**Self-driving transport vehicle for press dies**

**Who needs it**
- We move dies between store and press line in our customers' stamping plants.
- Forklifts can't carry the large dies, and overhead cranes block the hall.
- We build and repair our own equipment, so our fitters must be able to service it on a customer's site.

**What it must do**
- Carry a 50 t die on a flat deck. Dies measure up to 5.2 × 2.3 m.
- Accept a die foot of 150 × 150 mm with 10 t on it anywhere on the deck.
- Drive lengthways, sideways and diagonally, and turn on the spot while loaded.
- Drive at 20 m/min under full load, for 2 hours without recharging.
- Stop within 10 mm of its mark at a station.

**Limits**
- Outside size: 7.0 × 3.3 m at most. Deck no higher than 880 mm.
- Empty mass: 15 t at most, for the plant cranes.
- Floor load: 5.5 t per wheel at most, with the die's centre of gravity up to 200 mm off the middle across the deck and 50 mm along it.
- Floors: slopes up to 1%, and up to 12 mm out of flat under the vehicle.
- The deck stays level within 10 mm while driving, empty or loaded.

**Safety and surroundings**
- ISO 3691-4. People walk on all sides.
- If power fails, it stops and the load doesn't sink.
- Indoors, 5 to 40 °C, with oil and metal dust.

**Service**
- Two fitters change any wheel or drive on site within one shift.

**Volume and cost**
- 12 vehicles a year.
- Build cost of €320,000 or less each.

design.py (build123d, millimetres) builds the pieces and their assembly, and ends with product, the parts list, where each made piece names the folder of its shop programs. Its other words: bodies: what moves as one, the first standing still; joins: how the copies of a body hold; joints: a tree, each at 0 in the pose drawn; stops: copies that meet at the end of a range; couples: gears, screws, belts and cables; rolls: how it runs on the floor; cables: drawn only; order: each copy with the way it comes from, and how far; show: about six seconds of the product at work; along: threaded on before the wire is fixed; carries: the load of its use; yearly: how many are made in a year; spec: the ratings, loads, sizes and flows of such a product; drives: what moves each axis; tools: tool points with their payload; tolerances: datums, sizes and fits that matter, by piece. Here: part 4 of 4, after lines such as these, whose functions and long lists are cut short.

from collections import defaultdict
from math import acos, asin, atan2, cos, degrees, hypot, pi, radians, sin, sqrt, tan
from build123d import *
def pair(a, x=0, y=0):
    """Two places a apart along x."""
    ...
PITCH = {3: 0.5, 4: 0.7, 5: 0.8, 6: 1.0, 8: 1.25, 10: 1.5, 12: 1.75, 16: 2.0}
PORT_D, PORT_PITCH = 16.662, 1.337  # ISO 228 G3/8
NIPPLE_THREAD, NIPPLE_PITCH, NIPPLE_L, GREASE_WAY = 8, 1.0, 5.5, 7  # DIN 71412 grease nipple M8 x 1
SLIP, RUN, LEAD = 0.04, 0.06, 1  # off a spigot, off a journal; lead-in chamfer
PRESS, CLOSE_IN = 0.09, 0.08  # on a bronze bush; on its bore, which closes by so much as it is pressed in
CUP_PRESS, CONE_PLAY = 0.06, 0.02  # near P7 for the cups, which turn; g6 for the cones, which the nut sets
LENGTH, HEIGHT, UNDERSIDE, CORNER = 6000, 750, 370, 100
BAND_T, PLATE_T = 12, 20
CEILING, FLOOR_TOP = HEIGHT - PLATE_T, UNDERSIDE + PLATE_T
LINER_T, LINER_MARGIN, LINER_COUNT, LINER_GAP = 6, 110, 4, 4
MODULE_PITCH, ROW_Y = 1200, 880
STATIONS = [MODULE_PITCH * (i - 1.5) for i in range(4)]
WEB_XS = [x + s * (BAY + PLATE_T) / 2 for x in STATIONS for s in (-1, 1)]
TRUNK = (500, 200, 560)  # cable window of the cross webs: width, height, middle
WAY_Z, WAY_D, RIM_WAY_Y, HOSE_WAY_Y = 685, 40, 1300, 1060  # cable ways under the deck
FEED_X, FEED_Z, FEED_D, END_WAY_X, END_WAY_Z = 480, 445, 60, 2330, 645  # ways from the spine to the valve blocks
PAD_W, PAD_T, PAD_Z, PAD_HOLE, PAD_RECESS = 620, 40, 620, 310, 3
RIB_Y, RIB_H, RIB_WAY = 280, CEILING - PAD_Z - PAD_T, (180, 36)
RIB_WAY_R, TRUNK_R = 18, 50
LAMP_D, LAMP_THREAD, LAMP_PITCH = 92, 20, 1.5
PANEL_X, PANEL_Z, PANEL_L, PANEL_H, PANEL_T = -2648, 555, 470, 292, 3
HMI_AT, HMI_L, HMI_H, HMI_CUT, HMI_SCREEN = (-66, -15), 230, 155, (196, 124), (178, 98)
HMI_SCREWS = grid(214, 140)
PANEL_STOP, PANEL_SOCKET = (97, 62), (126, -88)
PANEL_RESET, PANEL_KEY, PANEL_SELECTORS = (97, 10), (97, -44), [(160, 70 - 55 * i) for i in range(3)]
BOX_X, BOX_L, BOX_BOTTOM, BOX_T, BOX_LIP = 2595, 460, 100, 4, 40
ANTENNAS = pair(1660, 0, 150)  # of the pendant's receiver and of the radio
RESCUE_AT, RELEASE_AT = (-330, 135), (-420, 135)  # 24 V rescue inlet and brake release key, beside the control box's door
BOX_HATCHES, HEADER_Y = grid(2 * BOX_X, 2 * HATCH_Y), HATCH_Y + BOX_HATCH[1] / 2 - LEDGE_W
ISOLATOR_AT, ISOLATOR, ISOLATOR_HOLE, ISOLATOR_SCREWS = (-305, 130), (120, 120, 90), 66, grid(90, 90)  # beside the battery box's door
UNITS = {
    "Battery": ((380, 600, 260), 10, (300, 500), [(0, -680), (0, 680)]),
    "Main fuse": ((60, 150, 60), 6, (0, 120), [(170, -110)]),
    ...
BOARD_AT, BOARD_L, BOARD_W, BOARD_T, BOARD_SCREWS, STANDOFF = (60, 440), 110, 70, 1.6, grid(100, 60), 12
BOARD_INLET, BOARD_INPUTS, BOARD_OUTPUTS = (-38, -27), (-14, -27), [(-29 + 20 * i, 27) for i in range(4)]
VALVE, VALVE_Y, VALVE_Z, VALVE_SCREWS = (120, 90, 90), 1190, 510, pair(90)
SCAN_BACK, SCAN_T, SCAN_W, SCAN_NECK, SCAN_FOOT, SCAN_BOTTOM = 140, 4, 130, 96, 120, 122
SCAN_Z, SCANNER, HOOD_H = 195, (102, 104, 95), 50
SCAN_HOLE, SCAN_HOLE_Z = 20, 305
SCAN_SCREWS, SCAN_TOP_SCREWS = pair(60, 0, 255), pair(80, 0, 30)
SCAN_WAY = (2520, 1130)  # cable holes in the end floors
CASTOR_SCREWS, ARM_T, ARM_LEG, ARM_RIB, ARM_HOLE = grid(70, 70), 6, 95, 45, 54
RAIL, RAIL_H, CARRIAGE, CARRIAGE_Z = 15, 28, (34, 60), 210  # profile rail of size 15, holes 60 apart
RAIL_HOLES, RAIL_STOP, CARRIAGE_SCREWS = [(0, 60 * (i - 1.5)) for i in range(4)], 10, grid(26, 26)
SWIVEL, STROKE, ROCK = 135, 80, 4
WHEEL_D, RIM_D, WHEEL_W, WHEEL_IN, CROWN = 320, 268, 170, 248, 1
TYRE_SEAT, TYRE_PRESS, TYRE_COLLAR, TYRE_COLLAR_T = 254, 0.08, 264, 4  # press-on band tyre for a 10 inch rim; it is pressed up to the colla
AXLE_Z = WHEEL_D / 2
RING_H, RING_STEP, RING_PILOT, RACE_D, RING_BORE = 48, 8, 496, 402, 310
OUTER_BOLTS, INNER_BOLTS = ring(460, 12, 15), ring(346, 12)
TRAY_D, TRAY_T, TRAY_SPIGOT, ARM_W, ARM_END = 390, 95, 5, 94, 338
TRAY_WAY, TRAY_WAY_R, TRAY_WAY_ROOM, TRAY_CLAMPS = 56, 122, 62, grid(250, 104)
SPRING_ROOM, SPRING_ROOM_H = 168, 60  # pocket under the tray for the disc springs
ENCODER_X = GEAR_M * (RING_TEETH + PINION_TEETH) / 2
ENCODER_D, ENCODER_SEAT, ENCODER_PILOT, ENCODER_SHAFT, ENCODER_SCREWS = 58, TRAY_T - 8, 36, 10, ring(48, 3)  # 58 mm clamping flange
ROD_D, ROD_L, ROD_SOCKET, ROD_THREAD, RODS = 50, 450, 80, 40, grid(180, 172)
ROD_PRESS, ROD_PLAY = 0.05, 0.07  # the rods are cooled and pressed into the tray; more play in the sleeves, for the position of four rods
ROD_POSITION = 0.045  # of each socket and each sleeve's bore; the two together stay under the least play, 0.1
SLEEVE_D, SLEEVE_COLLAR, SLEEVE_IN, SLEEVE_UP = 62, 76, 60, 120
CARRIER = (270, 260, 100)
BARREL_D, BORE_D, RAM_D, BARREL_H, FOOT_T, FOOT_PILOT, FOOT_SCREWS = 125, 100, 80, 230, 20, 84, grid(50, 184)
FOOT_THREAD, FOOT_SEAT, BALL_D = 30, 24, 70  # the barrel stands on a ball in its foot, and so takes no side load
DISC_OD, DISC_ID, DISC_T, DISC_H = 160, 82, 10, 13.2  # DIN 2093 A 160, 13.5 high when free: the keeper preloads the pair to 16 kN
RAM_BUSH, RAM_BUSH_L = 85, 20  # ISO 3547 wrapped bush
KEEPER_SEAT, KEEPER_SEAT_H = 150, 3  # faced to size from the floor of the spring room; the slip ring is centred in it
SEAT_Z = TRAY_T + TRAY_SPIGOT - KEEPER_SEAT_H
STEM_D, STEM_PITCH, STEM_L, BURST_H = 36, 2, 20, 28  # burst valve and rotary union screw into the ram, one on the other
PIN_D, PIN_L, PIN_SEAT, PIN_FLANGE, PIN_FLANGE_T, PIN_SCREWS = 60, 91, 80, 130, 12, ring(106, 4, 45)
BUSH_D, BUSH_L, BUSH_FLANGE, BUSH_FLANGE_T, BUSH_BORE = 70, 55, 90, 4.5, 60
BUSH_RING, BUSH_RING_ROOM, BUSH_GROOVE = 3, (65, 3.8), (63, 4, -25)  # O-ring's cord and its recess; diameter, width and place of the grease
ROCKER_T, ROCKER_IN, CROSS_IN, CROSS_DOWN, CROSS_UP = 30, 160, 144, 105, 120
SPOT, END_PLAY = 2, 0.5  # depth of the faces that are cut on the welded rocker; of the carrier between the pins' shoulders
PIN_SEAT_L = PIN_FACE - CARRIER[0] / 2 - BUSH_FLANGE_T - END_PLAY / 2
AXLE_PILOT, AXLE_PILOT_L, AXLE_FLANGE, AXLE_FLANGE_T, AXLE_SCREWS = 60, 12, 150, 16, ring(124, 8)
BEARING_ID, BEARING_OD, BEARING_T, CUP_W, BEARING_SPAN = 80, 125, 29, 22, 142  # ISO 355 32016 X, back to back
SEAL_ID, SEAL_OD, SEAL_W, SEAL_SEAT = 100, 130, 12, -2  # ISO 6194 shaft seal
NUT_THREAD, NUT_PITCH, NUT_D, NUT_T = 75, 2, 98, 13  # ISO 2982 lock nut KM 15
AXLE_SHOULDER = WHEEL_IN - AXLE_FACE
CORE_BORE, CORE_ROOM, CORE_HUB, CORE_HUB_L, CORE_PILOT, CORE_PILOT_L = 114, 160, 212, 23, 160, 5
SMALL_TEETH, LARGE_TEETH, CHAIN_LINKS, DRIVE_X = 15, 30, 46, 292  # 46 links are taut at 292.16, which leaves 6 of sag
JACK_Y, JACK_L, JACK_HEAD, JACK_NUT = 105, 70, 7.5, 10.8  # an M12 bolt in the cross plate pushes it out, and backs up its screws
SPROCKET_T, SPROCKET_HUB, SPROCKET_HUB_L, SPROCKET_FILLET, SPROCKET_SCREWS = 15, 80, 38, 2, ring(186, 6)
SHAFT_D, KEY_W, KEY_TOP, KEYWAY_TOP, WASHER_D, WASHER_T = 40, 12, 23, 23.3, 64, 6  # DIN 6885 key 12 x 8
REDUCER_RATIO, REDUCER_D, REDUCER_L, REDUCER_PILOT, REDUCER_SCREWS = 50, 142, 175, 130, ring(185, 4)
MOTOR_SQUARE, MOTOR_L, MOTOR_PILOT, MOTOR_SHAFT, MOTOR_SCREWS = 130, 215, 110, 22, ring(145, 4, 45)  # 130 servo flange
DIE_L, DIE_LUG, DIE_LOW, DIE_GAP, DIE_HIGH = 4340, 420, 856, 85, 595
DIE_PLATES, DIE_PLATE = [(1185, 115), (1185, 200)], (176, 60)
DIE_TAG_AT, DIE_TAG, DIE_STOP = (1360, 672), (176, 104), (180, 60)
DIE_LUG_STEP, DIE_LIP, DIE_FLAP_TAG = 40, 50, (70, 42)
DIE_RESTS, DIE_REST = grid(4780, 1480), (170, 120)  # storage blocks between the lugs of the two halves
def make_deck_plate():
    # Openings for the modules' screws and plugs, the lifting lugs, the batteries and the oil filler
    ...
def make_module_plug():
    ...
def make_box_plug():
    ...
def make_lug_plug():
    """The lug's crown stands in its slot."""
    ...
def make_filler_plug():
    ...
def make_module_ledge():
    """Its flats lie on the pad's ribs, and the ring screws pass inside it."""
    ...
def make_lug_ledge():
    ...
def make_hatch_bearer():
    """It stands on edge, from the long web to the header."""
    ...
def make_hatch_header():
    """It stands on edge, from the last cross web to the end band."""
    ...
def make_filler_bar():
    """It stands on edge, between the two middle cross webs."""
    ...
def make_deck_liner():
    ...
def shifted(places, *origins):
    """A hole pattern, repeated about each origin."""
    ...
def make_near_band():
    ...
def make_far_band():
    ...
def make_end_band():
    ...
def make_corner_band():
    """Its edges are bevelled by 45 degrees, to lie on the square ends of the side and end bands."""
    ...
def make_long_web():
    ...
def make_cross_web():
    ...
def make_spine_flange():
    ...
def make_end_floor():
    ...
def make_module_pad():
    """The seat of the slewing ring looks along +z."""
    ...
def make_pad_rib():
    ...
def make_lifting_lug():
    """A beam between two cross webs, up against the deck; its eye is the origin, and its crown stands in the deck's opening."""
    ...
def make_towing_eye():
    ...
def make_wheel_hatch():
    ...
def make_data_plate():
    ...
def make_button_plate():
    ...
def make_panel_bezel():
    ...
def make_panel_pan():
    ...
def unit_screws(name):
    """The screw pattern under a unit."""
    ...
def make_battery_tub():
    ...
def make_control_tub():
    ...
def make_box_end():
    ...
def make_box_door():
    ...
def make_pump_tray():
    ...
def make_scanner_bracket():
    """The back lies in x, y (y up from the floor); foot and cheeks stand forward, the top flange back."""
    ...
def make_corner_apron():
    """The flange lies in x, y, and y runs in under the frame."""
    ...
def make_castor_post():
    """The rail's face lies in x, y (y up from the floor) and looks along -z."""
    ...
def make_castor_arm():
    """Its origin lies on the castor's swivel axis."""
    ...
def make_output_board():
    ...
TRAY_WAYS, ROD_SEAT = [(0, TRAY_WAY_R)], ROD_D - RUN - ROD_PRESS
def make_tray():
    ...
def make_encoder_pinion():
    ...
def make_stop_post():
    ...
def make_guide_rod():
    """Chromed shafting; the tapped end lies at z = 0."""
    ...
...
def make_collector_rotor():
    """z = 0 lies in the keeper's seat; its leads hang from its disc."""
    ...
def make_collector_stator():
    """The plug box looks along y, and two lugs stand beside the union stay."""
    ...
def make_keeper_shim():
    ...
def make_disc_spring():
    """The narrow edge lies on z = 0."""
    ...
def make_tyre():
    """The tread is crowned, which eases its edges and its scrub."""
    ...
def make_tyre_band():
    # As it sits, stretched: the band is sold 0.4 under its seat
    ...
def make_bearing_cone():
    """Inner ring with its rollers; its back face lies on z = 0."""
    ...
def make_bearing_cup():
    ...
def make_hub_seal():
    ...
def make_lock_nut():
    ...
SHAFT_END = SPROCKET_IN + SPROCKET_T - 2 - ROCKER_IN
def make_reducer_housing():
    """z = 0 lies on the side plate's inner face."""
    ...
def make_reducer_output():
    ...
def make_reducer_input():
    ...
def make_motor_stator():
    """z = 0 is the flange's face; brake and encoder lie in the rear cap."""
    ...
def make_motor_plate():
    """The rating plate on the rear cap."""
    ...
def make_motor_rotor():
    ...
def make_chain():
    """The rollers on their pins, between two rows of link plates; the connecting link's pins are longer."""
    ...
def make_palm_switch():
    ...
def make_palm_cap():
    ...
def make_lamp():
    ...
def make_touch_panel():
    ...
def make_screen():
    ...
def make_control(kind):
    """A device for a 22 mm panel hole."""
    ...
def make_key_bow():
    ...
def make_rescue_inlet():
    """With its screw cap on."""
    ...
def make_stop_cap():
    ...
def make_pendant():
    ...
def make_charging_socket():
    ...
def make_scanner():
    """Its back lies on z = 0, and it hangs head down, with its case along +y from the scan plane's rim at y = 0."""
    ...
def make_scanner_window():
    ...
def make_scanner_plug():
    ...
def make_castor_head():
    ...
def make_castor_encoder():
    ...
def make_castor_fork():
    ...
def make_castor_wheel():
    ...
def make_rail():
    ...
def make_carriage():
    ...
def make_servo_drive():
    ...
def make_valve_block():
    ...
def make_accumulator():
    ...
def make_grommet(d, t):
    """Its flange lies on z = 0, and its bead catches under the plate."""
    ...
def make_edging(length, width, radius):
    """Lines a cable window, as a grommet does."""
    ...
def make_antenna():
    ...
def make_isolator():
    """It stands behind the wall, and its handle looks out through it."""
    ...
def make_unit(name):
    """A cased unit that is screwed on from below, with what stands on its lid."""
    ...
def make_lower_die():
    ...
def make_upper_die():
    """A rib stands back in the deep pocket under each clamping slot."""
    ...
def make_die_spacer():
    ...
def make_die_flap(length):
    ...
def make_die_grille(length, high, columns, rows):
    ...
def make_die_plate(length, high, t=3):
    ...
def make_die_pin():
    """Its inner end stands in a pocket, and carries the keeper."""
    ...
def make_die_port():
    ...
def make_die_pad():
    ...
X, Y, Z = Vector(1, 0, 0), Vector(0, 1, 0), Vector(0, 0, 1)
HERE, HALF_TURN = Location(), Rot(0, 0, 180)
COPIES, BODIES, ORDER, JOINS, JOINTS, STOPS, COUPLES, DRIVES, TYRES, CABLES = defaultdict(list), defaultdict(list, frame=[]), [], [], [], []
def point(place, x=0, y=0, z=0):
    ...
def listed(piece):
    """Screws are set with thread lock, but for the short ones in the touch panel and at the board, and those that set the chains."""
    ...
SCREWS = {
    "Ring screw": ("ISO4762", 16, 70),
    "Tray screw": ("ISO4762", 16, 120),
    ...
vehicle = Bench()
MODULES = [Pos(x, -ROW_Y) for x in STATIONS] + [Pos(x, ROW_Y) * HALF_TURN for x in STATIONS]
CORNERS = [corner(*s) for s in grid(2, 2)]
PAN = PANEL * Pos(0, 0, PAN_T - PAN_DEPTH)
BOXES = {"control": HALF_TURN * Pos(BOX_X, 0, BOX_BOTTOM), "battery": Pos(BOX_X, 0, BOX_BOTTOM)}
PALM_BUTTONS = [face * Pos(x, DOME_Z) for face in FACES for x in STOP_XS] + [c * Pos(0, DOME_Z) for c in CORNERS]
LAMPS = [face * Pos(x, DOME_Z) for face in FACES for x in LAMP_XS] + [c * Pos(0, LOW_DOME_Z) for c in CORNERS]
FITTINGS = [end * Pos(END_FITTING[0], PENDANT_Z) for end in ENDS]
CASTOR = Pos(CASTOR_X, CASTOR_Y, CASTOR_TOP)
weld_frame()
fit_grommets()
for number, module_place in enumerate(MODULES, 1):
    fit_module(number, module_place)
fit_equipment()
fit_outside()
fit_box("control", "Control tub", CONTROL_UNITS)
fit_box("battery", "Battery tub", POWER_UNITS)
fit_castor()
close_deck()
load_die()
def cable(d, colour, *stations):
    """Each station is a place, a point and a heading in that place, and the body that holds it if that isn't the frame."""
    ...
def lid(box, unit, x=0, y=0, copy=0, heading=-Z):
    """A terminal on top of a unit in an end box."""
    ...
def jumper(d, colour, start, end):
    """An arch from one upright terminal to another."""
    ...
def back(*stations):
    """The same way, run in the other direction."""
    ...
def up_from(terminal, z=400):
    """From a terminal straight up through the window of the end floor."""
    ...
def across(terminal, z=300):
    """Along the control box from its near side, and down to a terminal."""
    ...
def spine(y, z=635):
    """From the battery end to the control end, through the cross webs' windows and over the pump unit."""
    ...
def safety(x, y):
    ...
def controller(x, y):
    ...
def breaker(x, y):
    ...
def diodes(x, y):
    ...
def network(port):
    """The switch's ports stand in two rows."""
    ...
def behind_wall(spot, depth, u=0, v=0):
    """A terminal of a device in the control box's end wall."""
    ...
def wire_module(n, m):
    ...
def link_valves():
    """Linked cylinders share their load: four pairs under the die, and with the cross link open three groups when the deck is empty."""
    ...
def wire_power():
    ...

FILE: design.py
def wire_controls():
    floor, top = BOXES["control"], BOX_T + STANDOFF + BOARD_T
    board = lambda x, y: (floor, (BOARD_AT[0] + x, BOARD_AT[1] + y, top), -Z)
    # The converter, the charger and the rescue inlet each feed the 24 V through a diode
    jumper(13, "blue", lid("control", "Converter", 20, 10), diodes(15, -25))
    jumper(13, "blue", diodes(15, 5), breaker(-25, 15))
    cable(13, "blue", behind_wall(RESCUE_AT, 45, 4), (floor, (125, -255, 190), (0, 1, 0.5)), (floor, (190, 100, 235), Y), (floor, (60, 470, 235), (-1, 0.2, 0)),
          diodes(15, 32))
    # The brakes' release runs from the inlet through its own fuse to the key
    cable(8, "white", behind_wall(RESCUE_AT, 45, -2, -9), (floor, (150, -280, 115), Y), lid("control", "Release fuse", -8, -25))
    cable(8, "white", lid("control", "Release fuse", -8, 25, heading=Z), (floor, (135, -215, 110), (-0.5, -1, 0)), (floor, (135, -345, 115), -Y),
          *back(behind_wall(RELEASE_AT, 42, 7)))
    for x, y, load in ((-25, -15, controller(85, 60)), (0, -15, safety(50, 65)), (0, 50, board(*BOARD_INLET)), (25, 50, lid("control", "Radio", -30)),
                       (25, -15, lid("control", "Network switch", 0, 70)), (30, 15, lid("control", "Pendant receiver", 40, 30))):
        jumper(6, "blue", breaker(x, y), load)
    # The valves' supply runs through two contactors, each on a safe output of its own
    jumper(9, "orange", breaker(-30, 45), lid("control", "Valve contactor", 10, 14))
    jumper(9, "orange", lid("control", "Valve contactor", -18, -5), lid("control", "Valve contactor", -18, 0, 1))
    for k in range(2):
        jumper(6, "yellow", safety(-25 - 15 * k, -10), lid("control", "Valve contactor", 20, -6, k))
    jumper(7, "grey", controller(0, -110), safety(50, 90))
    jumper(7, "green", network(1), controller(-80, -20))
    jumper(7, "green", network(3), safety(-50, -40))
    jumper(7, "green", network(2), lid("control", "Code reader", -15, -20))
    jumper(7, "yellow", lid("control", "Pendant receiver", 0, 45), safety(20, -90))
    jumper(6, "violet", lid("control", "Pendant receiver", -25, 45), controller(-25, -110))
    jumper(6, "grey", controller(-20, 115), lid("control", "Radio"))
    for unit, spot in zip(("Pendant receiver", "Radio"), ANTENNAS):
        cable(5, "black", lid("control", unit, 30, heading=Z), *back(behind_wall(spot, 20)))
    jumper(6, "grey", controller(20, 115), board(*BOARD_INPUTS))
    jumper(5, "grey", board(*BOARD_OUTPUTS[3]), lid("control", "Sounder"))
    cable(5, "grey", (*board(*BOARD_OUTPUTS[2])[:2], Z), (HERE, (-BOX_X - 60, -200, 330), Y), (HERE, (-BOX_X + 60, -40, 440), (1, 0.3, 1)),
          (HERE, (WEB_XS[0] - 30, -40, 560), X), (HERE, (-300, -40, 560), X), (HERE, (-124, -40, 560), X))

    # Stop buttons and lamps hang in two chains along each side
    for s, output in zip((-1, 1), [board(*p) for p in BOARD_OUTPUTS]):
        for places, reach, d, colour, z, source in ((PALM_BUTTONS, 52, 6, "yellow", WAY_Z + 8, safety(50, -30 - 60 * (s > 0))),
                                                    (LAMPS, 30, 5, "grey", WAY_Z - 8, output)):
            chain = sorted((p for p in places if p.position.Y * s > 0), key=lambda p: p.position.X)
            riser = (HERE, (-BOX_X - 60 - 4 * d, s * 560, 400), Z)
            cable(d, colour, (*source[:2], Z), *([(HERE, (-BOX_X - 60 - 4 * d, 0, 300), Y * s)] if point(*source[:1], *source[1])[1] * s < 0 else []), riser,
                  (HERE, (-BOX_X - 100 - 4 * d, s * HEADER_Y, 530 + 4 * d), Y * s), (chain[0], (-4 * s, 0, -reach), Z))
            for a, b in zip(chain, chain[1:]):
                webs = [x for x in WEB_XS if a.position.X < x < b.position.X]
                leave, arrive = (a, (-4 * s, 0, -reach), -Z), (b, (4 * s, 0, -reach), Z)
                cable(d, colour, leave, *[(HERE, (x + e, s * RIM_WAY_Y, z), X) for x in webs for e in (-15, 15)], arrive)

    for place in CORNERS:
        sx, sy = (1 if v > 0 else -1 for v in tuple(place.position)[:2])
        x, y = sx * SCAN_WAY[0], sy * SCAN_WAY[1]
        sag = (place, (0, SCAN_HOLE_Z, -SCAN_BACK + 10), -Z), (place, (0, SCAN_HOLE_Z, -SCAN_BACK - 14), -Z), (HERE, (sx * 2740, sy * 1190, 245),
                (-sx, -0.3 * sy, 0))
        up = (HERE, (x, y, UNDERSIDE - 5), Z), (HERE, (x, y, FLOOR_TOP + 5), Z)
        if sx < 0:
            home = [(HERE, (x, y - sy * 90, 470), Y * -sy), (HERE, (x, sy * 860, 380), -Z),
                    *(across(network(4)) if sy < 0 else [(HERE, (x + 30, 560, 240), -Y), network(7)])]
        else:
            home = [(HERE, (END_WAY_X + 15, sy * 950, 570), Y * -sy), *[(HERE, (END_WAY_X, sy * v, END_WAY_Z), Y * -sy) for v in (420, 290)],
                    *spine(sy * 160, END_WAY_Z), *back(*up_from(network(5 + (sy > 0))))]
        cable(7, "#b8a070", *sag, *up, *home)

    # The panel's stop button, reset button and mode key go to the safety controller, the rest to the vehicle controller.
    # They pass outboard of the room for the charging head
    into_box = lambda x, y: (HERE, (x, y, 400), -Z)
    switches = PANEL_SELECTORS[::-1]
    behind = lambda x, y, depth=42: (PAN, (x, y, -depth), -Z)
    for k, (colour, start, end) in enumerate((("grey", behind(*switches[-1]), controller(-25, 80)), ("yellow", behind(*PANEL_STOP), safety(20, -20)),
                                              ("yellow", behind(*PANEL_RESET), safety(-10, -20)), ("yellow", behind(*PANEL_KEY), safety(-2, -60)),
                                              ("grey", behind(*PANEL_SOCKET), controller(5, 80)))):
        cable(6, colour, start, (HERE, (PANEL_X + 8 * k - 40, -VALVE_Y, 590 - 30 * k), Y), into_box(point(end[0], *end[1])[0], -700), *across(end))
    for start, end in ((behind(*HMI_AT, 36), controller(40, 80)), ((FITTINGS[0], (0, 0, -BAND_T - 20), -Z), controller(70, 20))):
        cable(6, "grey", start, into_box(point(end[0], *end[1])[0], -700), *across(end))
    for a, b in zip(switches, switches[1:]):
        cable(4, "grey", behind(a[0] + 5, a[1]), (PAN, ((a[0] + b[0]) / 2, (a[1] + b[1]) / 2, -72), (b[0] - a[0], b[1] - a[1], 0)),
              *back(behind(b[0] - 5, b[1])))
    x, y = -SCAN_WAY[0] + 10, -SCAN_WAY[1] + 8
    cable(5, "black", (CASTOR, (0, 0, 100), Z, "castor lift"), (CASTOR, (-45, 10, 140), -X, "castor lift"), (CASTOR, (-85, 50, 90), -Z, "castor lift"),
          (CASTOR, (-50, 90, 60), X, "castor lift"),
          (HERE, (x, y, UNDERSIDE - 5), Z), (HERE, (x, y, FLOOR_TOP + 5), Z), (HERE, (x, y + 90, 470), Y), into_box(x, -800), *across(controller(-85, 80)))


for number, module_place in enumerate(MODULES, 1):
    wire_module(number, module_place)
link_valves()
wire_power()
wire_controls()


def placed(piece, shape):
    return [place * shape for place in COPIES[piece]]


def make_screw(piece):
    standard, d, length = SCREWS[piece]
    return {"ISO4762": make_cap_screw, "ISO7380": make_button_screw, "ISO4026": make_set_screw, "ISO10642": make_sunk_screw,
            "ISO4017": make_hex_bolt, "DIN6921": make_flange_bolt}[standard](d, length)


if __name__ == "__main__":
    assembly = Compound(children=[
        *placed("Deck plate", make_deck_plate()),  # Deck plate
        *placed("Deck liner", make_deck_liner()),  # Deck liner
        *placed("Module plug", make_module_plug()),  # Module plug
        *placed("Box plug", make_box_plug()),  # Box plug
        *placed("Lug plug", make_lug_plug()),  # Lug plug
        *placed("Filler plug", make_filler_plug()),  # Filler plug
        *placed("Module ledge", make_module_ledge()),  # Module ledge
        *placed("Lug ledge", make_lug_ledge()),  # Lug ledge
        *placed("Hatch bearer", make_hatch_bearer()),  # Hatch bearer
        *placed("Hatch header", make_hatch_header()),  # Hatch header
        *placed("Filler bar", make_filler_bar()),  # Filler bar
        *placed("Near band", make_near_band()),  # Near band
        *placed("Far band", make_far_band()),  # Far band
        *placed("End band", make_end_band()),  # End band
        *placed("Corner band", make_corner_band()),  # Corner band
        *placed("Long web", make_long_web()),  # Long web
        *placed("Cross web", make_cross_web()),  # Cross web
        *placed("Spine flange", make_spine_flange()),  # Spine flange
        *placed("End floor", make_end_floor()),  # End floor
        *placed("Module pad", make_module_pad()),  # Module pad
        *placed("Pad rib", make_pad_rib()),  # Pad rib
        *placed("Lifting lug", make_lifting_lug()),  # Lifting lug
        *placed("Towing eye", make_towing_eye()),  # Towing eye
        *placed("Wheel hatch", make_wheel_hatch()),  # Wheel hatch
        *placed("Data plate", make_data_plate()),  # Data plate
        *placed("Button plate", make_button_plate()),  # Button plate
        *placed("Panel bezel", make_panel_bezel()),  # Panel bezel
        *placed("Panel pan", make_panel_pan()),  # Panel pan
        *placed("Battery tub", make_battery_tub()),  # Battery tub
        *placed("Control tub", make_control_tub()),  # Control tub
        *placed("Box end", make_box_end()),  # Box end
        *placed("Box door", make_box_door()),  # Box door
        *placed("Pump tray", make_pump_tray()),  # Pump tray
        *placed("Scanner bracket", make_scanner_bracket()),  # Scanner bracket
        *placed("Corner apron", make_corner_apron()),  # Corner apron
        *placed("Castor post", make_castor_post()),  # Castor post
        *placed("Castor arm", make_castor_arm()),  # Castor arm
        *placed("Output board", make_output_board()),  # Output board
        *placed("Tray", make_tray()),  # Tray
        *placed("Encoder pinion", make_encoder_pinion()),  # Encoder pinion
        *placed("Stop post", make_stop_post()),  # Stop post
        *placed("Guide rod", make_guide_rod()),  # Guide rod
        *placed("Guide sleeve", make_guide_sleeve()),  # Guide sleeve
        *placed("Carrier", make_carrier()),  # Carrier
        *placed("Ram keeper", make_ram_keeper()),  # Ram keeper
        *placed("Union stay", make_union_stay()),  # Union stay
        *placed("Rocker bush", make_rocker_bush()),  # Rocker bush
        *placed("Rocker pin", make_rocker_pin()),  # Rocker pin
        *placed("Pin shim", make_pin_shim()),  # Pin shim
        *placed("Side plate", make_side_plate()),  # Side plate
        *placed("Cross plate", make_cross_plate()),  # Cross plate
        *placed("Stop strap", make_stop_strap()),  # Stop strap
        *placed("Stub axle", make_stub_axle()),  # Stub axle
        *placed("Wheel core", make_wheel_core()),  # Wheel core
        *placed("Tyre", make_tyre()),  # Tyre
        *placed("Tyre band", make_tyre_band()),  # Tyre band
        *placed("Hub cover", make_hub_cover()),  # Hub cover
        *placed("Wheel sprocket", make_wheel_sprocket()),  # Wheel sprocket
        *placed("Drive sprocket", make_drive_sprocket()),  # Drive sprocket
        *placed("End washer", make_end_washer()),  # End washer
        *placed("Mudguard", make_mudguard()),  # Mudguard
        *placed("Chain cover", make_chain_cover()),  # Chain cover
        *placed("Slewing ring, outer", make_outer_ring()),  # Slewing ring, outer
        *placed("Slewing ring, inner", make_inner_ring()),  # Slewing ring, inner
        *placed("Swivel encoder", make_encoder()),  # Swivel encoder
        *placed("Encoder shaft", make_encoder_shaft()),  # Encoder shaft
        *placed("Cylinder foot", make_cylinder_foot()),  # Cylinder foot
        *placed("Cylinder barrel", make_cylinder_barrel()),  # Cylinder barrel
        *placed("Cylinder ram", make_cylinder_ram()),  # Cylinder ram
        *placed("Burst valve", make_burst_valve()),  # Burst valve
        *placed("Union spindle", make_union_spindle()),  # Union spindle
        *placed("Union housing", make_union_housing()),  # Union housing
        *placed("Slip ring rotor", make_collector_rotor()),  # Slip ring rotor
        *placed("Slip ring stator", make_collector_stator()),  # Slip ring stator
        *placed("Keeper shim", make_keeper_shim()),  # Keeper shim
        *placed("Ram bush", make_ram_bush()),  # Ram bush
        *placed("Rod wiper", make_wiper()),  # Rod wiper
        *placed("Bush ring", make_bush_ring()),  # Bush ring
        *placed("Grease nipple", make_grease_nipple()),  # Grease nipple
        *placed("Disc spring", make_disc_spring()),  # Disc spring
        *placed("Bearing cone", make_bearing_cone()),  # Bearing cone
        *placed("Bearing cup", make_bearing_cup()),  # Bearing cup
        *placed("Hub seal", make_hub_seal()),  # Hub seal
        *placed("Lock nut", make_lock_nut()),  # Lock nut
        *placed("Tab washer", make_tab_washer()),  # Tab washer
        *placed("Jack nut", make_nut(12, 18, JACK_NUT)),  # Jack nut
        *placed("Reducer housing", make_reducer_housing()),  # Reducer housing
        *placed("Reducer output", make_reducer_output()),  # Reducer output
        *placed("Reducer input", make_reducer_input()),  # Reducer input
        *placed("Motor stator", make_motor_stator()),  # Motor stator
        *placed("Motor rotor", make_motor_rotor()),  # Motor rotor
        *placed("Motor plate", make_motor_plate()),  # Motor plate
        *placed("Chain", make_chain()),  # Chain
        *placed("Servo drive", make_servo_drive()),  # Servo drive
        *placed("Valve block", make_valve_block()),  # Valve block
        *placed("Accumulator", make_accumulator()),  # Accumulator
        *placed("Pump unit", make_unit("Pump unit")),  # Pump unit
        *placed("Battery", make_unit("Battery")),  # Battery
        *placed("Isolator", make_isolator()),  # Isolator
        *placed("Main fuse", make_unit("Main fuse")),  # Main fuse
        *placed("Control fuse", make_unit("Control fuse")),  # Control fuse
        *placed("Charge fuse", make_unit("Charge fuse")),  # Charge fuse
        *placed("Charge contactor", make_unit("Charge contactor")),  # Charge contactor
        *placed("Contactor", make_unit("Contactor")),  # Contactor
        *placed("Bus block", make_unit("Bus block")),  # Bus block
        *placed("Converter", make_unit("Converter")),  # Converter
        *placed("Breaker block", make_unit("Breaker block")),  # Breaker block
        *placed("Vehicle controller", make_unit("Vehicle controller")),  # Vehicle controller
        *placed("Safety controller", make_unit("Safety controller")),  # Safety controller
        *placed("Diode module", make_unit("Diode module")),  # Diode module
        *placed("Valve contactor", make_unit("Valve contactor")),  # Valve contactor
        *placed("Network switch", make_unit("Network switch")),  # Network switch
        *placed("Code reader", make_unit("Code reader")),  # Code reader
        *placed("Pendant receiver", make_unit("Pendant receiver")),  # Pendant receiver
        *placed("Rescue inlet", make_rescue_inlet()),  # Rescue inlet
        *placed("Release fuse", make_unit("Release fuse")),  # Release fuse
        *placed("Release switch", make_control("key")),  # Release switch
        *placed("Radio", make_unit("Radio")),  # Radio
        *placed("Sounder", make_unit("Sounder")),  # Sounder
        *placed("Small grommet", make_grommet(SCAN_HOLE, SCAN_T)),  # Small grommet
        *placed("Grommet", make_grommet(WAY_D, PLATE_T)),  # Grommet
        *placed("Large grommet", make_grommet(FEED_D, PLATE_T)),  # Large grommet
        *placed("Tray grommet", make_grommet(TRAY_WAY, TRAY_T + TRAY_SPIGOT - SPRING_ROOM_H)),  # Tray grommet
        *placed("Trunk edging", make_edging(*TRUNK[:2], TRUNK_R)),  # Trunk edging
        *placed("Window edging", make_edging(RIB_WAY[0], WAY_D, RIB_WAY_R)),  # Window edging
        *placed("Antenna", make_antenna()),  # Antenna
        *placed("Board spacer", make_nut(4, 7, STANDOFF)),  # Board spacer
        *placed("Palm stop button", make_palm_switch()),  # Palm stop button
        *placed("Palm button cap", make_palm_cap()),  # Palm button cap
        *placed("Signal lamp", make_lamp()),  # Signal lamp
        *placed("Panel nut M30", make_nut(30, 38, 6)),  # Panel nut M30
        *placed("Panel nut M22", make_nut(22, 27, 6)),  # Panel nut M22
        *placed("Touch panel", make_touch_panel()),  # Touch panel
        *placed("Touch screen", make_screen()),  # Touch screen
        *placed("Panel stop button", make_control("stop")),  # Panel stop button
        *placed("Stop button cap", make_stop_cap()),  # Stop button cap
        *placed("Push button", make_control("button")),  # Push button
        *placed("Mode switch", make_control("key")),  # Mode switch
        *placed("Mode key", make_key_bow()),  # Mode key
        *placed("Selector switch", make_control("selector")),  # Selector switch
        *placed("Service socket", make_control("socket")),  # Service socket
        *placed("Pendant", make_pendant()),  # Pendant
        *placed("Charging socket", make_charging_socket()),  # Charging socket
        *placed("Safety scanner", make_scanner()),  # Safety scanner
        *placed("Scanner window", make_scanner_window()),  # Scanner window
        *placed("Scanner plug", make_scanner_plug()),  # Scanner plug
        *placed("Guide rail", make_rail()),  # Guide rail
        *placed("Rail carriage", make_carriage()),  # Rail carriage
        *placed("Castor head", make_castor_head()),  # Castor head
        *placed("Castor encoder", make_castor_encoder()),  # Castor encoder
        *placed("Castor fork", make_castor_fork()),  # Castor fork
        *placed("Castor wheel", make_castor_wheel()),  # Castor wheel
        *placed("Lower die", make_lower_die()),  # Lower die
        *placed("Upper die", make_upper_die()),  # Upper die
        *placed("Die spacer", make_die_spacer()),  # Die spacer
        *placed("Die flap 290", make_die_flap(290)),  # Die flap 290
        *placed("Die flap 320", make_die_flap(320)),  # Die flap 320
        *placed("Die flap 460", make_die_flap(460)),  # Die flap 460
        *placed("Die flap 500", make_die_flap(500)),  # Die flap 500
        *placed("Die grille", make_die_grille(186, 176, 5, 5)),  # Die grille
        *placed("Die tall grille", make_die_grille(186, 220, 5, 7)),  # Die tall grille
        *placed("Die end guard", make_die_grille(104, 184, 3, 5)),  # Die end guard
        *placed("Die plate", make_die_plate(*DIE_PLATE)),  # Die plate
        *placed("Die tag", make_die_plate(*DIE_TAG)),  # Die tag
        *placed("Die flap tag", make_die_plate(*DIE_FLAP_TAG)),  # Die flap tag
        *placed("Die storage block", make_die_plate(*DIE_REST, DIE_LUG_STEP + DIE_GAP)),  # Die storage block
        *placed("Die stop block", make_die_plate(DIE_STOP[0], DIE_GAP, DIE_STOP[1])),  # Die stop block
        *placed("Die lifting pin", make_die_pin()),  # Die lifting pin
        *placed("Die air port", make_die_port()),  # Die air port
        *placed("Die clamping pad", make_die_pad()),  # Die clamping pad
        *placed("Ring screw", make_screw("Ring screw")),  # Ring screw, thread lock
        *placed("Tray screw", make_screw("Tray screw")),  # Tray screw, thread lock
        *placed("Rod screw", make_screw("Rod screw")),  # Rod screw, thread lock
        *placed("Post screw", make_screw("Post screw")),  # Post screw, thread lock
        *placed("Screw M12", make_screw("Screw M12")),  # Screw M12, thread lock
        *placed("Reducer bolt", make_screw("Reducer bolt")),  # Reducer bolt
        *placed("Jack bolt", make_screw("Jack bolt")),  # Jack bolt
        *placed("Screw M10", make_screw("Screw M10")),  # Screw M10, thread lock
        *placed("Box screw", make_screw("Box screw")),  # Box screw, thread lock
        *placed("Motor screw", make_screw("Motor screw")),  # Motor screw, thread lock
        *placed("Guard screw", make_screw("Guard screw")),  # Guard screw, thread lock
        *placed("Hub screw", make_screw("Hub screw")),  # Hub screw, thread lock
        *placed("Screw M6", make_screw("Screw M6")),  # Screw M6, thread lock
        *placed("Liner screw", make_screw("Liner screw")),  # Liner screw, thread lock
        *placed("Screw M4", make_screw("Screw M4")),  # Screw M4, thread lock
        *placed("Short screw M4", make_screw("Short screw M4")),  # Short screw M4
        *placed("Rail screw", make_screw("Rail screw")),  # Rail screw, thread lock
        *placed("Cover screw", make_screw("Cover screw")),  # Cover screw, thread lock
        *placed("Set screw", make_screw("Set screw")),  # Set screw, thread lock
    ])


def made(folder, material, finish):
    return {"folder": folder, "material": material, "finish": finish}


def bought(name, finish, grams, threads=(), **more):
    return {"bought": name, "finish": finish, "grams": grams, **({"threads": list(threads)} if threads else {}), **more}


def thread(male, d, pitch, start, end):
    return {"male": male, "d": d, "pitch": pitch, "from": list(start), "to": list(end)}


def tapped(d, places, z0, z1, pitch=None):
    return [thread(False, d, pitch or PITCH[d], (x, y, z0), (x, y, z1)) for x, y in places]


def stem(d, length, pitch=1.5):
    return [thread(True, d, pitch, (0, 0, 0), (0, 0, -length))]


def cased(unit, name, finish, grams):
    return bought(name, finish, grams, tapped(UNITS[unit][1], unit_screws(unit), 0, 3 * UNITS[unit][1]))


def screw(piece):
    standard, d, length = SCREWS[piece]
    if standard == "DIN6921":
        return bought(f"serrated flange bolt DIN 6921 M{d} x {length}, class 10.9", "zinc steel", 65, stem(d, length, PITCH[d]))
    return {"bought": f"{standard} M{d}x{length}", **({"finish": "blackened steel"} if piece.startswith("Hub") else {})}


def lining(name, grams):
    return bought(name, "black rubber", grams, material="rubber EPDM")


def prop(finish, grams):
    return bought("cast iron press die, 49 t", finish, grams, prop=True)


def drawing(datums, *features):
    return {"general": "ISO 2768-mK", "datums": datums, "features": list(features)}


def skin(d, z, size, ra=1.6):
    """The fit of a round face about the piece's own axis."""
    return {"at": [d / 2, 0, z], "size": size, "ra": ra}


def bore(d, z, size, ra=1.6, x=0, y=0):
    return {"at": [x, y, z], "d": d, "size": size, "ra": ra}


def level(x, y, z):
    """A face in a stack that is shimmed."""
    return {"at": [x, y, z], "place": 0.05}


def steer(angle):
    """Every module turns on the spot, by running its two wheels against each other."""
    roll = angle * (WHEEL_IN + WHEEL_W / 2) / AXLE_Z
    wheels = {f"wheel {n}{letter}": roll * side * (1 if n <= len(STATIONS) else -1) for n in NUMBERS for letter, side in (("a", 1), ("b", -1))}
    return {**each("swivel", angle, NUMBERS), **wheels}


def each(axis, value, numbers):
    return {f"{axis} {n}": value for n in numbers}


def raise_pair(*numbers):
    moves = (("lift", -STROKE / 2, 0.25), ("rocker", ROCK, 0.15), ("rocker", 0, 0.15), ("lift", 0, 0.25))
    return [{"move": each(axis, value, numbers), "seconds": seconds} for axis, value, seconds in moves]


NUMBERS = range(1, len(MODULES) + 1)

S235, S355 = "mild steel S235", "structural steel S355"
ORANGE, RED_ORANGE, DIE_BLUE, DIE_RED = "#e8570e paint", "#d9481c paint", "#6483b0 paint", "#a01828 paint"
SLEWING_RING = "four-point ball slewing ring bearing 520 x 310 x 56, sealed, outer teeth m4 z128, 900 kN static"
ENCODER = "absolute multi-turn safety encoder 58 mm 24 V, CANopen Safety, SIL 2"
CYLINDER = "double-acting hydraulic cylinder 100 mm bore, 80 mm stroke, 160 bar, ball foot, fed through the rod, with magnetostrictive stroke sensor"
UNION = "two-passage hydraulic rotary union 250 bar, G3/8"
COLLECTOR = "through-bore pancake slip ring 296 x 142, 7 ways of 40 A (120 A peak) and 22 screened gold signal ways, 48 V, with plugs and flexing leads"
MODE_SWITCH = "key-operated mode switch 22 mm 24 V, two channels"
TYRE = f"press-on tyre {WHEEL_D} x {WHEEL_W} x {TYRE_SEAT}, cast polyurethane of 95 Shore A on a steel band, 5 t rolling"
BEARING = "tapered roller bearing 32016 X, 80 x 125 x 29"
REDUCER = f"planetary gearbox 142 mm, {REDUCER_RATIO}:1, 650 N m, keyed"
MOTOR = "servo motor 48 V 1.5 kW 4.8 N m 3000 rpm, 130 flange, with 24 V spring brake 8 N m and 17-bit safety encoder, SIL 2"
PALM_BUTTON = "emergency stop palm button 24 V, two channels, M30"
STOP_BUTTON = "emergency stop button 22 mm 24 V, two channels"
TOUCH_PANEL = "7 inch touch panel 24 V 8 W"
SCANNER_NAME = "safety laser scanner 270 degrees 24 V 8 W, with switched fields and navigation data on Ethernet (CIP Safety)"
RAIL_NAME = "profile rail size 15 with carriage and end stops"
CASTOR_NAME = "measuring swivel castor 110 mm with angle and wheel encoders 24 V"

product = {
    "name": "Heavy-load die transport AGV, 50 t mobile robot",
    "yearly": 12,
    "pieces": {
        "Deck plate": made("deck_plate", S355, "#e6e2dc paint"),
        "Deck liner": made("deck_liner", S355, "#a9a7ad paint"),
        "Module plug": made("module_plug", S355, "#e6e2dc paint"),
        "Box plug": made("box_plug", S355, "#e6e2dc paint"),
        "Lug plug": made("lug_plug", S355, "#e6e2dc paint"),
        "Filler plug": made("filler_plug", S355, "#e6e2dc paint"),
        "Module ledge": made("module_ledge", S355, ORANGE),
        "Lug ledge": made("lug_ledge", S355, ORANGE),
        "Hatch bearer": made("hatch_bearer", S355, ORANGE),
        "Hatch header": made("hatch_header", S355, ORANGE),
        "Filler bar": made("filler_bar", S355, ORANGE),
        "Near band": made("near_band", S355, ORANGE),
        "Far band": made("far_band", S355, ORANGE),
        "End band": made("end_band", S355, ORANGE),
        "Corner band": made("corner_band", S355, ORANGE),
        "Long web": made("long_web", S355, ORANGE),
        "Cross web": made("cross_web", S355, ORANGE),
        "Spine flange": made("spine_flange", S355, ORANGE),
        "End floor": made("end_floor", S355, ORANGE),
        "Module pad": made("module_pad", S355, ORANGE),
        "Pad rib": made("pad_rib", S355, ORANGE),
        "Lifting lug": made("lifting_lug", S355, ORANGE),
        "Towing eye": made("towing_eye", S355, ORANGE),
        "Wheel hatch": made("wheel_hatch", S235, ORANGE),
        "Data plate": made("data_plate", "aluminium 5052-H32", "aluminium"),
        "Button plate": made("button_plate", S235, ORANGE),
        "Panel bezel": made("panel_bezel", S235, RED_ORANGE),
        "Panel pan": made("panel_pan", S235, RED_ORANGE),
        "Battery tub": made("battery_tub", S235, RED_ORANGE),
        "Control tub": made("control_tub", S235, RED_ORANGE),
        "Box end": made("box_end", S235, RED_ORANGE),
        "Box door": made("box_door", S235, RED_ORANGE),
        "Pump tray": made("pump_tray", S235, ORANGE),
        "Scanner bracket": made("scanner_bracket", S355, RED_ORANGE),
        "Corner apron": made("corner_apron", S235, ORANGE),
        "Castor post": made("castor_post", S355, "black paint"),
        "Castor arm": made("castor_arm", S355, "black paint"),
        "Output board": made("output_board", "FR4", "green plastic"),
        "Tray": made("tray", S355, ORANGE),
        "Encoder pinion": made("encoder_pinion", "acetal (POM)", "white plastic"),
        "Stop post": made("stop_post", "steel C45", "zinc steel"),
        "Guide rod": made("guide_rod", "hardened shaft steel", "chrome"),
        "Guide sleeve": made("guide_sleeve", "phosphor bronze", "phosphor bronze"),
        "Carrier": made("carrier", S355, ORANGE),
        "Ram keeper": made("ram_keeper", S355, "zinc steel"),
        "Union stay": made("union_stay", S235, "zinc steel"),
        "Rocker bush": made("rocker_bush", "phosphor bronze", "phosphor bronze"),
        "Rocker pin": made("rocker_pin", "alloy steel 42CrMo4", "blackened steel"),
        "Pin shim": made("pin_shim", "stainless steel 304", "stainless steel"),
        "Side plate": made("side_plate", S355, RED_ORANGE),
        "Cross plate": made("cross_plate", S355, RED_ORANGE),
        "Stop strap": made("stop_strap", S355, RED_ORANGE),
        "Stub axle": made("stub_axle", "alloy steel 42CrMo4", "blackened steel"),
        "Wheel core": made("wheel_core", "steel C45", "zinc steel"),
        "Hub cover": made("hub_cover", S235, ORANGE),
        "Wheel sprocket": made("wheel_sprocket", "steel C45", "blackened steel"),
        "Drive sprocket": made("drive_sprocket", "steel C45", "blackened steel"),
        "End washer": made("end_washer", S235, "blackened steel"),
        "Mudguard": made("mudguard", S355, RED_ORANGE),
        "Chain cover": made("chain_cover", S355, RED_ORANGE),
        "Slewing ring, outer": bought(SLEWING_RING, "blackened steel", 21000, tapped(16, OUTER_BOLTS, 0, -RING_H)),
        "Slewing ring, inner": bought(SLEWING_RING, "blackened steel", 19000, tapped(16, INNER_BOLTS, -RING_H - RING_STEP, 32 - RING_H - RING_STEP)),
        "Swivel encoder": bought(ENCODER, "aluminium", 330, tapped(4, ENCODER_SCREWS, 0, -10)),
        "Encoder shaft": bought(ENCODER, "stainless steel", 40),
        "Cylinder foot": bought(CYLINDER, "black paint", 3800),
        "Cylinder barrel": bought(CYLINDER, "black paint", 11000),
        "Cylinder ram": bought(CYLINDER, "chrome", 14000, tapped(STEM_D, [(0, 0)], RAM_TOP, RAM_TOP - STEM_L - 6, STEM_PITCH)
                               + [thread(True, NUT_THREAD, NUT_PITCH, (0, 0, RAM_TOP), (0, 0, RAM_SHOULDER))]),
        "Burst valve": bought("hose-burst valve 250 bar, two coaxial passages, M36 x 2", "zinc steel", 650,
                              stem(STEM_D, STEM_L, STEM_PITCH) + tapped(STEM_D, [(0, 0)], BURST_H, BURST_H - STEM_L - 3, STEM_PITCH)),
        "Union spindle": bought(UNION, "steel", 1100, stem(STEM_D, STEM_L, STEM_PITCH)),
        "Union housing": bought(UNION, "zinc steel", 2400),
        "Slip ring rotor": bought(COLLECTOR, "aluminium", 3500),
        "Slip ring stator": bought(COLLECTOR, "aluminium", 5500),
        "Keeper shim": bought("shim ring DIN 988 80 x 100 x 1", "steel", 22),
        "Ram bush": bought("wrapped dry bearing ISO 3547 80 x 85 x 20, PTFE-lined", "steel", 100),
        "Rod wiper": bought("rod wiper 50 x 56 x 5/8 NBR", "black rubber", 5, material="rubber NBR"),

        "Bush ring": {"bought": f"ORING {PIN_D}x{BUSH_RING}"},
        "Grease nipple": bought("angled grease nipple DIN 71412 C M8 x 1", "zinc steel", 9, stem(NIPPLE_THREAD, NIPPLE_L, NIPPLE_PITCH)),
        "Disc spring": bought("disc spring DIN 2093 A 160, 139 kN", "blackened steel", 1150),
        "Tyre": bought(TYRE, "#4a3a2c rubber", 4800),
        "Tyre band": bought(TYRE, "steel", 7700),
        "Bearing cone": bought(BEARING, "steel", 900),
        "Bearing cup": bought(BEARING, "steel", 380),
        "Hub seal": bought("shaft seal 100 x 130 x 12 NBR", "black rubber", 70, material="rubber NBR"),
        "Lock nut": bought("bearing lock nut KM 15, M75 x 2", "steel", 300, tapped(NUT_THREAD, [(0, 0)], 0, NUT_T, NUT_PITCH)),
        "Tab washer": bought("tab washer MB 15", "steel", 36),
        "Jack nut": {"bought": "ISO4032 M12"},
        "Reducer housing": bought(REDUCER, "black paint", 12500, tapped(12, REDUCER_SCREWS, 0, -20) + tapped(8, MOTOR_SCREWS, -REDUCER_L, 18 - REDUCER_L)),
        "Reducer output": bought(REDUCER, "steel", 3500, tapped(12, [(0, 0)], SHAFT_END, SHAFT_END - 42)),
        "Reducer input": bought(REDUCER, "steel", 1200),
        "Motor stator": bought(MOTOR, "black paint", 7500),
        "Motor rotor": bought(MOTOR, "steel", 3000),
        "Motor plate": bought(MOTOR, "aluminium", 8),
        "Chain": bought(f"roller chain ISO 606 16B-1, {CHAIN_LINKS} links, 60 kN", "blackened steel", 3150),
        "Servo drive": bought("twin-axis servo drive 48 V, 2 x 40 A, 120 A peak, CANopen, safe torque off, safe speed and position on CANopen Safety, "
                              "safe brake control with a release input, and valve outputs with their own supply", "dark grey paint", 3200),
        "Valve block": bought("suspension valve block 24 V 40 W, raise and lower valves, seat valves, link valves and pressure sensor, G3/8", "steel",
                              8000, tapped(PORT_D, [(0, 0)], VALVE[2], VALVE[2] - 16, PORT_PITCH)),
        "Accumulator": bought("diaphragm accumulator 0.75 l 250 bar, precharged to 70 bar", "black paint", 3700, stem(PORT_D, 14, PORT_PITCH)),
        "Pump unit": cased("Pump unit", "hydraulic power unit 48 V 5 kW, 200 bar, 12 l tank, with motor relay, relief and check valves", "dark grey paint",
                           55000),
        "Battery": cased("Battery", "lithium iron phosphate battery 48 V 300 Ah with protection board (BMS), thermistor, 400 A fuse and power plug",
                         "dark grey paint", 125000),
        "Isolator": bought("lockable battery isolator switch 48 V 1000 A", "red plastic", 1800, tapped(6, ISOLATOR_SCREWS, 0, -18)),
        "Main fuse": cased("Main fuse", "fuse 800 A 80 V DC in its holder", "black plastic", 900),
        "Control fuse": cased("Control fuse", "fuse 30 A 58 V DC in its holder", "black plastic", 80),
        "Charge fuse": cased("Charge fuse", "fuse 250 A 80 V DC in its holder", "black plastic", 300),
        "Charge contactor": cased("Charge contactor", "DC contactor 48 V 300 A, coil 24 V 5 W", "black plastic", 600),
        "Contactor": cased("Contactor", "DC contactor 48 V 1000 A with precharge and mirror contact, coil 24 V 8 W", "black plastic", 1900),
        "Bus block": cased("Bus block", "two-pole fused distribution block 48 V 1000 A, 8 x 200 A and 150 A", "black plastic", 5500),
        "Converter": cased("Converter", "DC/DC converter 48 V to 24 V 1000 W, fused", "aluminium", 1600),
        "Breaker block": cased("Breaker block", "electronic circuit breaker block 24 V 45 A, 3 x 16 A and 6 x 6 A", "grey plastic", 500),
        "Diode module": cased("Diode module", "redundancy diode module 24 V 60 A, three fused inputs", "aluminium", 450),
        "Valve contactor": cased("Valve contactor", "DC contactor 24 V 25 A with mirror contact, coil 24 V 3 W", "black plastic", 300),
        "Network switch": cased("Network switch", "Ethernet switch 24 V 8 W, 8 ports that also feed their devices", "aluminium", 600),
        "Code reader": cased("Code reader", "floor code reader, Data Matrix camera with its own light, 100 mm distance, Ethernet, 24 V 6 W",
                             "black plastic", 250),
        "Pendant receiver": cased("Pendant receiver", "safety radio receiver 24 V 4 W, two-channel stop and hold-to-run outputs, CANopen",
                                  "dark grey paint", 600),
        "Rescue inlet": bought("capped two-pole inlet 24 V 50 A, M30", "black plastic", 90, stem(30, 25)),
        "Release fuse": cased("Release fuse", "fuse 15 A 58 V DC in its holder", "black plastic", 80),
        "Release switch": bought("key-operated cam switch 22 mm 24 V 25 A", "aluminium", 90, stem(22, 16)),
        "Vehicle controller": cased("Vehicle controller", "vehicle controller 24 V 40 W with laser localisation, CANopen, Ethernet and inertial sensor",
                                    "aluminium", 3000),
        "Safety controller": cased("Safety controller", "two-channel safety controller 24 V 10 W with safe outputs, CANopen Safety and CIP Safety",
                                   "yellow plastic", 1200),
        "Radio": cased("Radio", "industrial wireless client 24 V 6 W", "dark grey paint", 600),
        "Sounder": cased("Sounder", "warning sounder 24 V 5 W", "black plastic", 300),
        "Small grommet": lining("cable grommet 20 mm", 2),
        "Grommet": lining("cable grommet 40 mm", 12),
        "Large grommet": lining("cable grommet 60 mm", 19),
        "Tray grommet": lining("cable grommet 56 mm", 29),
        "Trunk edging": lining("edge protection strip, cut to length", 135),
        "Window edging": lining("edge protection strip, cut to length", 40),
        "Antenna": bought("low-profile antenna 2.4 and 5 GHz, M22", "black plastic", 70, stem(22, 16)),
        "Board spacer": bought("hexagon spacer M4 x 12", "brass", 3, tapped(4, [(0, 0)], 0, STANDOFF)),
        "Palm stop button": bought(PALM_BUTTON, "#e8a012 plastic", 220, stem(30, 25)),
        "Palm button cap": bought(PALM_BUTTON, "#c4102a plastic", 80),
        "Signal lamp": bought("LED dome lamp 24 V 4 W, M20", "#dcd8d0 plastic", 150, stem(LAMP_THREAD, 30)),
        "Panel nut M30": bought("panel nut M30 x 1.5", "black plastic", 5, tapped(30, [(0, 0)], 0, 6, 1.5)),
        "Panel nut M22": bought("panel nut M22 x 1.5", "black plastic", 3, tapped(22, [(0, 0)], 0, 6, 1.5)),
        "Touch panel": bought(TOUCH_PANEL, "#4a4648 plastic", 800, tapped(4, HMI_SCREWS, 0, 7)),
        "Touch screen": bought(TOUCH_PANEL, "#e4dcec plastic", 90),
        "Panel stop button": bought(STOP_BUTTON, "yellow plastic", 50, stem(22, 16)),
        "Stop button cap": bought(STOP_BUTTON, "#c4102a plastic", 12),
        "Push button": bought("lit push button 22 mm 24 V", "#d8d0c4 plastic", 40, stem(22, 16)),
        "Mode switch": bought(MODE_SWITCH, "aluminium", 70, stem(22, 16)),
        "Mode key": bought(MODE_SWITCH, "black plastic", 8),
        "Selector switch": bought("selector switch 22 mm 24 V", "black plastic", 45, stem(22, 16)),
        "Service socket": bought("capped service socket 22 mm, Ethernet", "aluminium", 50, stem(22, 16)),
        "Pendant": bought("safety radio pendant with stop and hold-to-run buttons, in its charging dock 24 V 5 W", "#2c5c9c plastic", 900),
        "Charging socket": bought("charging socket 48 V 200 A with lid, pilot contacts and 24 V auxiliary contacts", "dark grey plastic", 700),
        "Safety scanner": bought(SCANNER_NAME, "#e8c414 plastic", 900, tapped(6, shifted(SCAN_SCREWS, (0, -SCAN_Z)), 0, 10)),
        "Scanner window": bought(SCANNER_NAME, "black plastic", 200),
        "Scanner plug": bought(SCANNER_NAME, "black plastic", 120),
        "Guide rail": bought(RAIL_NAME, "steel", 300),
        "Rail carriage": bought(RAIL_NAME, "steel", 180, tapped(4, CARRIAGE_SCREWS, RAIL_H, RAIL_H - 5)),
        "Castor head": bought(CASTOR_NAME, "black paint", 900, tapped(8, CASTOR_SCREWS, 0, -18)),
        "Castor encoder": bought(CASTOR_NAME, "brass", 450),
        "Castor fork": bought(CASTOR_NAME, "black paint", 1400),
        "Castor wheel": bought(CASTOR_NAME, "black rubber", 900),
        "Lower die": prop(DIE_BLUE, 27000000),
        "Upper die": prop(DIE_BLUE, 19000000),
        "Die spacer": prop("#2a2630 paint", 3000000),
        "Die flap 290": prop(DIE_RED, 3000),
        "Die flap 320": prop(DIE_RED, 3000),
        "Die flap 460": prop(DIE_RED, 4000),
        "Die flap 500": prop(DIE_RED, 4500),
        "Die grille": prop(DIE_RED, 1500),
        "Die tall grille": prop(DIE_RED, 1800),
        "Die end guard": prop(DIE_RED, 900),
        "Die plate": prop("aluminium", 80),
        "Die tag": prop("aluminium", 150),
        "Die flap tag": prop("aluminium", 25),
        "Die storage block": prop(DIE_RED, 20000),
        "Die stop block": prop(DIE_RED, 7000),
        "Die lifting pin": prop("steel", 6500),
        "Die air port": prop("steel", 400),
        "Die clamping pad": prop("steel", 600),
        **{listed(piece): screw(piece) for piece in SCREWS},
    },
    "bodies": BODIES,
    "joins": JOINS,
    "joints": JOINTS,
    "stops": STOPS,
    "couples": COUPLES,
    "drives": DRIVES,
    "tools": [{"on": "Deck plate-1", "at": [0, 0, HEIGHT], "payload_kg": 50000}],
    "rolls": {"along": [1, 0, 0], "wheels": TYRES},
    "carries": [{"on": [f"Deck liner-{i + 1}" for i in range(LINER_COUNT)], "newtons": 490000}],
    # Rails
    #   48 V traction: two 300 Ah packs in parallel, each with a 400 A fuse and 120 mm2 leads; isolator, 800 A main fuse, two contactors of
    #     1000 A in series and the bus block, joined by copper straps of 320 mm2. 245 A driving loaded; 576 A with all motors at their rating, and
    #     700 A with the pump. Peak torque is for starting and steering, at under a third of full speed, and draws 800 A at most.
    #     Each twin drive has a 200 A fuse and 50 mm2 a pole (red, black); the pump unit 150 A and 50 mm2.
    #   Charging, 200 A in 70 mm2: socket, charge contactor, 250 A fuse, and so to the packs through the isolator. The socket is dead until the
    #     safety controller sees the plug's pilot contacts (yellow); it then keeps the traction contactors open and closes the charge contactor.
    #     The plug also brings the charger's own 24 V (blue, 2 x 2.5 mm2), which starts the controllers when the packs have cut themselves off.
    #   24 V control: converter of 1000 W, 41 A, behind the isolator and a 30 A fuse, fed at 48 V by 6 mm2. The diode module joins it with the
    #     charger's 24 V and the rescue inlet. The breaker block feeds the controllers with the panel, the network switch with scanners and code
    #     readers, both radios and the output board, and by a blue chain of 2 x 6 mm2 a side (8 A) the drives' logic and 16 brakes of 0.7 A.
    #   24 V valves, 14 A: breaker block, two valve contactors in series, an orange chain of 2 x 2.5 mm2 a side, the drives' valve outputs, and
    #     8 valve blocks of 1.7 A. They have no other supply, so a stop shuts the seat valves whatever the drives or the vehicle controller ask.
    #   Rescue: a 24 V pack on the inlet stands in for a dead converter or control fuse, and the vehicle drives off by its pendant. The release key
    #     takes 11 A from that inlet alone, through a 15 A fuse, to the drives' release inputs (white, 2 x 1.5 mm2 a side); it is then towed by
    #     its eyes, with 25 kN.
    #   Hydraulic: pump unit, 160 bar; a pressure and a return hose to each valve block, and two hoses from there through rotary union and burst
    #     valve into the ram. A leg bears 14 bar empty and 97 loaded; the accumulators work above 70 bar, and let the deck sink 27 under the die.
    # Loads and inputs
    #   16 wheel motors, 36 A rated and 100 A peak, with brake and encoder: one axis of the module's twin drive each, by a black hybrid cable
    #     with 4 x 6 mm2 to the slip ring, and its own lead from there.
    #   8 swivel encoders and 8 stroke sensors: the sensor ports of that drive, by grey cables through the slip ring. 8 valve blocks: its valve
    #     outputs, grey. Drives and the packs' management boards: CANopen from the vehicle controller (violet).
    #   Guidance: the 4 scanners (beige) and 2 code readers (green) end on the network switch, as do both controllers. The vehicle controller finds
    #     its place in the scanners' outlines of the hall, and docks on two floor codes 5250 apart, to 1 mm and 0.02 degrees.
    #   Safety controller, in two channels: 10 palm buttons, the panel's stop, reset and mode key, and the pendant's stop, hold-to-run and loss of
    #     link from its receiver (yellow); the scanners' fields over the network; the speed of each wheel and the angle of each swivel from the
    #     drives (a green safety bus a side). By these it picks the fields, 0.37 m ahead at 0.5 m/s and 0.17 at 0.1, and stops on overspeed.
    #     In the key's hand mode it mutes the fields at 0.1 m/s while hold-to-run is pressed. It lets the deck down only with the fields clear.
    #     Its own outputs take torque and brake current off every drive (a yellow chain a side), and drop each of the five contactors by a cable
    #     of its own, which also brings back the mirror contact. Brakes and seat valves close without current. Its state goes out by a grey cable.
    #   Touch panel, selectors, pendant dock, the receiver's sticks and the castor's encoders: the vehicle controller. Antennas: radio and receiver.
    #   8 lamps in two chains, the pump's relay and the sounder: the four switches of the output board. Nothing has a fan.
    "cables": CABLES,
    "order": ORDER,
    "show": [
        *[move for n in range(1, len(STATIONS) + 1) for move in raise_pair(n, len(MODULES) + 1 - n)],
        {"move": steer(SWIVEL), "seconds": 1.2},
        {"move": steer(0), "seconds": 1},
        {"move": {"roll": 2 * MODULE_PITCH}, "seconds": 2},
    ],
    "tolerances": {
        "Tray": drawing([[-TRAY_WAY_R, 0, 0], [0, 0, SEAT_Z - RAM_BUSH_L / 2]],
                        *[{**bore(ROD_SEAT, ROD_SOCKET / 2, "H7", 0.8, x, y), "position": ROD_POSITION} for x, y in RODS],
                        bore(RAM_BUSH, SEAT_Z - RAM_BUSH_L / 2, "H7"), bore(KEEPER_SEAT, SEAT_Z + 1, "H8"), skin(RING_BORE - 2 * SLIP, TRAY_T + 2, "js8"),
                        bore(ENCODER_PILOT, TRAY_T - 4, "H7", x=ENCODER_X), level(RAM_D / 2 + 8, 0, SEAT_Z), level(DISC_OD / 2 - 2, 0, SPRING_ROOM_H)),
        "Module pad": drawing([[RING_PILOT / 2 - 10, 0, PAD_T - PAD_RECESS], [RING_PILOT / 2, 0, PAD_T - 2]], skin(RING_PILOT, PAD_T - 2, "H8")),
        "Carrier": drawing([[0, FOOT_PILOT, CARRIER[2] / 2], [0, 0, (CARRIER[2] - FOOT_SEAT) / 2]],
                           *[{**bore(SLEEVE_D, 0, "H7", 0.8, x, y), "position": ROD_POSITION} for x, y in RODS],
                           bore(FOOT_PILOT, (CARRIER[2] - FOOT_SEAT) / 2, "H7"),
                           *[bore(BUSH_D, 0, "H7", x=x) for x, _ in pair(CARRIER[0] - BUSH_BORE)], *[level(x, BUSH_D / 2 + 5, 0) for x, _ in pair(CARRIER[0])]),
        "Guide rod": drawing([[ROD_D / 3, 0, 0], [(ROD_D - RUN) / 2, 0, -ROD_L / 2]], skin(ROD_D - RUN, -ROD_L / 2, "js6", 0.4)),
        "Guide sleeve": drawing([[0, SLEEVE_D / 2 + 4, 0], [0, (SLEEVE_D + PRESS) / 2, -SLEEVE_IN / 2]], skin(SLEEVE_D + PRESS, -SLEEVE_IN / 2, "js6"),
                                skin(ROD_D + CLOSE_IN + ROD_PLAY, -SLEEVE_IN / 2, "JS7", 0.8)),
        "Rocker bush": drawing([[BUSH_D / 2 + 5, 0, 0], [(BUSH_D + PRESS) / 2, 0, -BUSH_L / 4]], skin(BUSH_D + PRESS, -BUSH_L / 4, "js6"),
                               skin(PIN_D + CLOSE_IN, -BUSH_L / 4, "JS7", 0.8), level(BUSH_D / 2 + 2, 0, BUSH_FLANGE_T)),
        "Rocker pin": drawing([[PIN_SEAT / 2 + 10, 0, 0], [(PIN_SEAT - SLIP) / 2, 0, -PIN_SEAT_L / 2]], skin(PIN_SEAT - SLIP, -PIN_SEAT_L / 2, "js7"),
                              skin(PIN_D - RUN, 10 - PIN_L, "js7", 0.8), level(PIN_D / 2 + 5, 0, -PIN_SEAT_L)),
        "Cross plate": drawing([[PIN_SEAT / 2 + 10, 0, ROCKER_T - SPOT], [0, 0, ROCKER_T / 2]], bore(PIN_SEAT, ROCKER_T / 2, "H7")),
        "Side plate": drawing([[AXLE_PILOT / 2 + 10, 0, ROCKER_T - SPOT], [0, 0, ROCKER_T / 2]], bore(AXLE_PILOT, ROCKER_T / 2, "H7")),
        "Stub axle": drawing([[0, AXLE_PILOT / 2 + 10, 0], [(AXLE_PILOT - SLIP) / 2, 0, -AXLE_PILOT_L / 2]], skin(AXLE_PILOT - SLIP, -AXLE_PILOT_L / 2, "js7"),
                             skin(SEAL_ID, AXLE_SHOULDER - 8, "h9", 0.4), skin(BEARING_ID - CONE_PLAY, AXLE_SHOULDER + BEARING_SPAN / 2, "js6", 0.8)),
        "Wheel core": drawing([[0, TYRE_SEAT / 2 - 10, -TYRE_COLLAR_T], [(BEARING_OD - CUP_PRESS) / 2, 0, BEARING_T / 2]],
                              *[skin(BEARING_OD - CUP_PRESS, z, "JS7") for z in (BEARING_T / 2, BEARING_SPAN - BEARING_T / 2)],
                              skin(TYRE_SEAT + TYRE_PRESS, WHEEL_W / 2, "js8"), skin(SEAL_OD, SEAL_SEAT - SEAL_W / 2, "H8"),
                              skin(CORE_PILOT - SLIP, -CORE_HUB_L - 2, "js7")),
        "Wheel sprocket": drawing([[0, CORE_PILOT / 2 + 10, SPROCKET_T], [0, 0, SPROCKET_T / 2]], bore(CORE_PILOT, SPROCKET_T / 2, "H7")),
        "Drive sprocket": drawing([[0, SHAFT_D / 2 + 10, -SPROCKET_HUB_L], [0, 0, 0]], bore(SHAFT_D, 0, "H7")),
    },
    "spec": {"grams": 12000000, "volts": 48, "watts": 12000, "run_hours": 2},
}
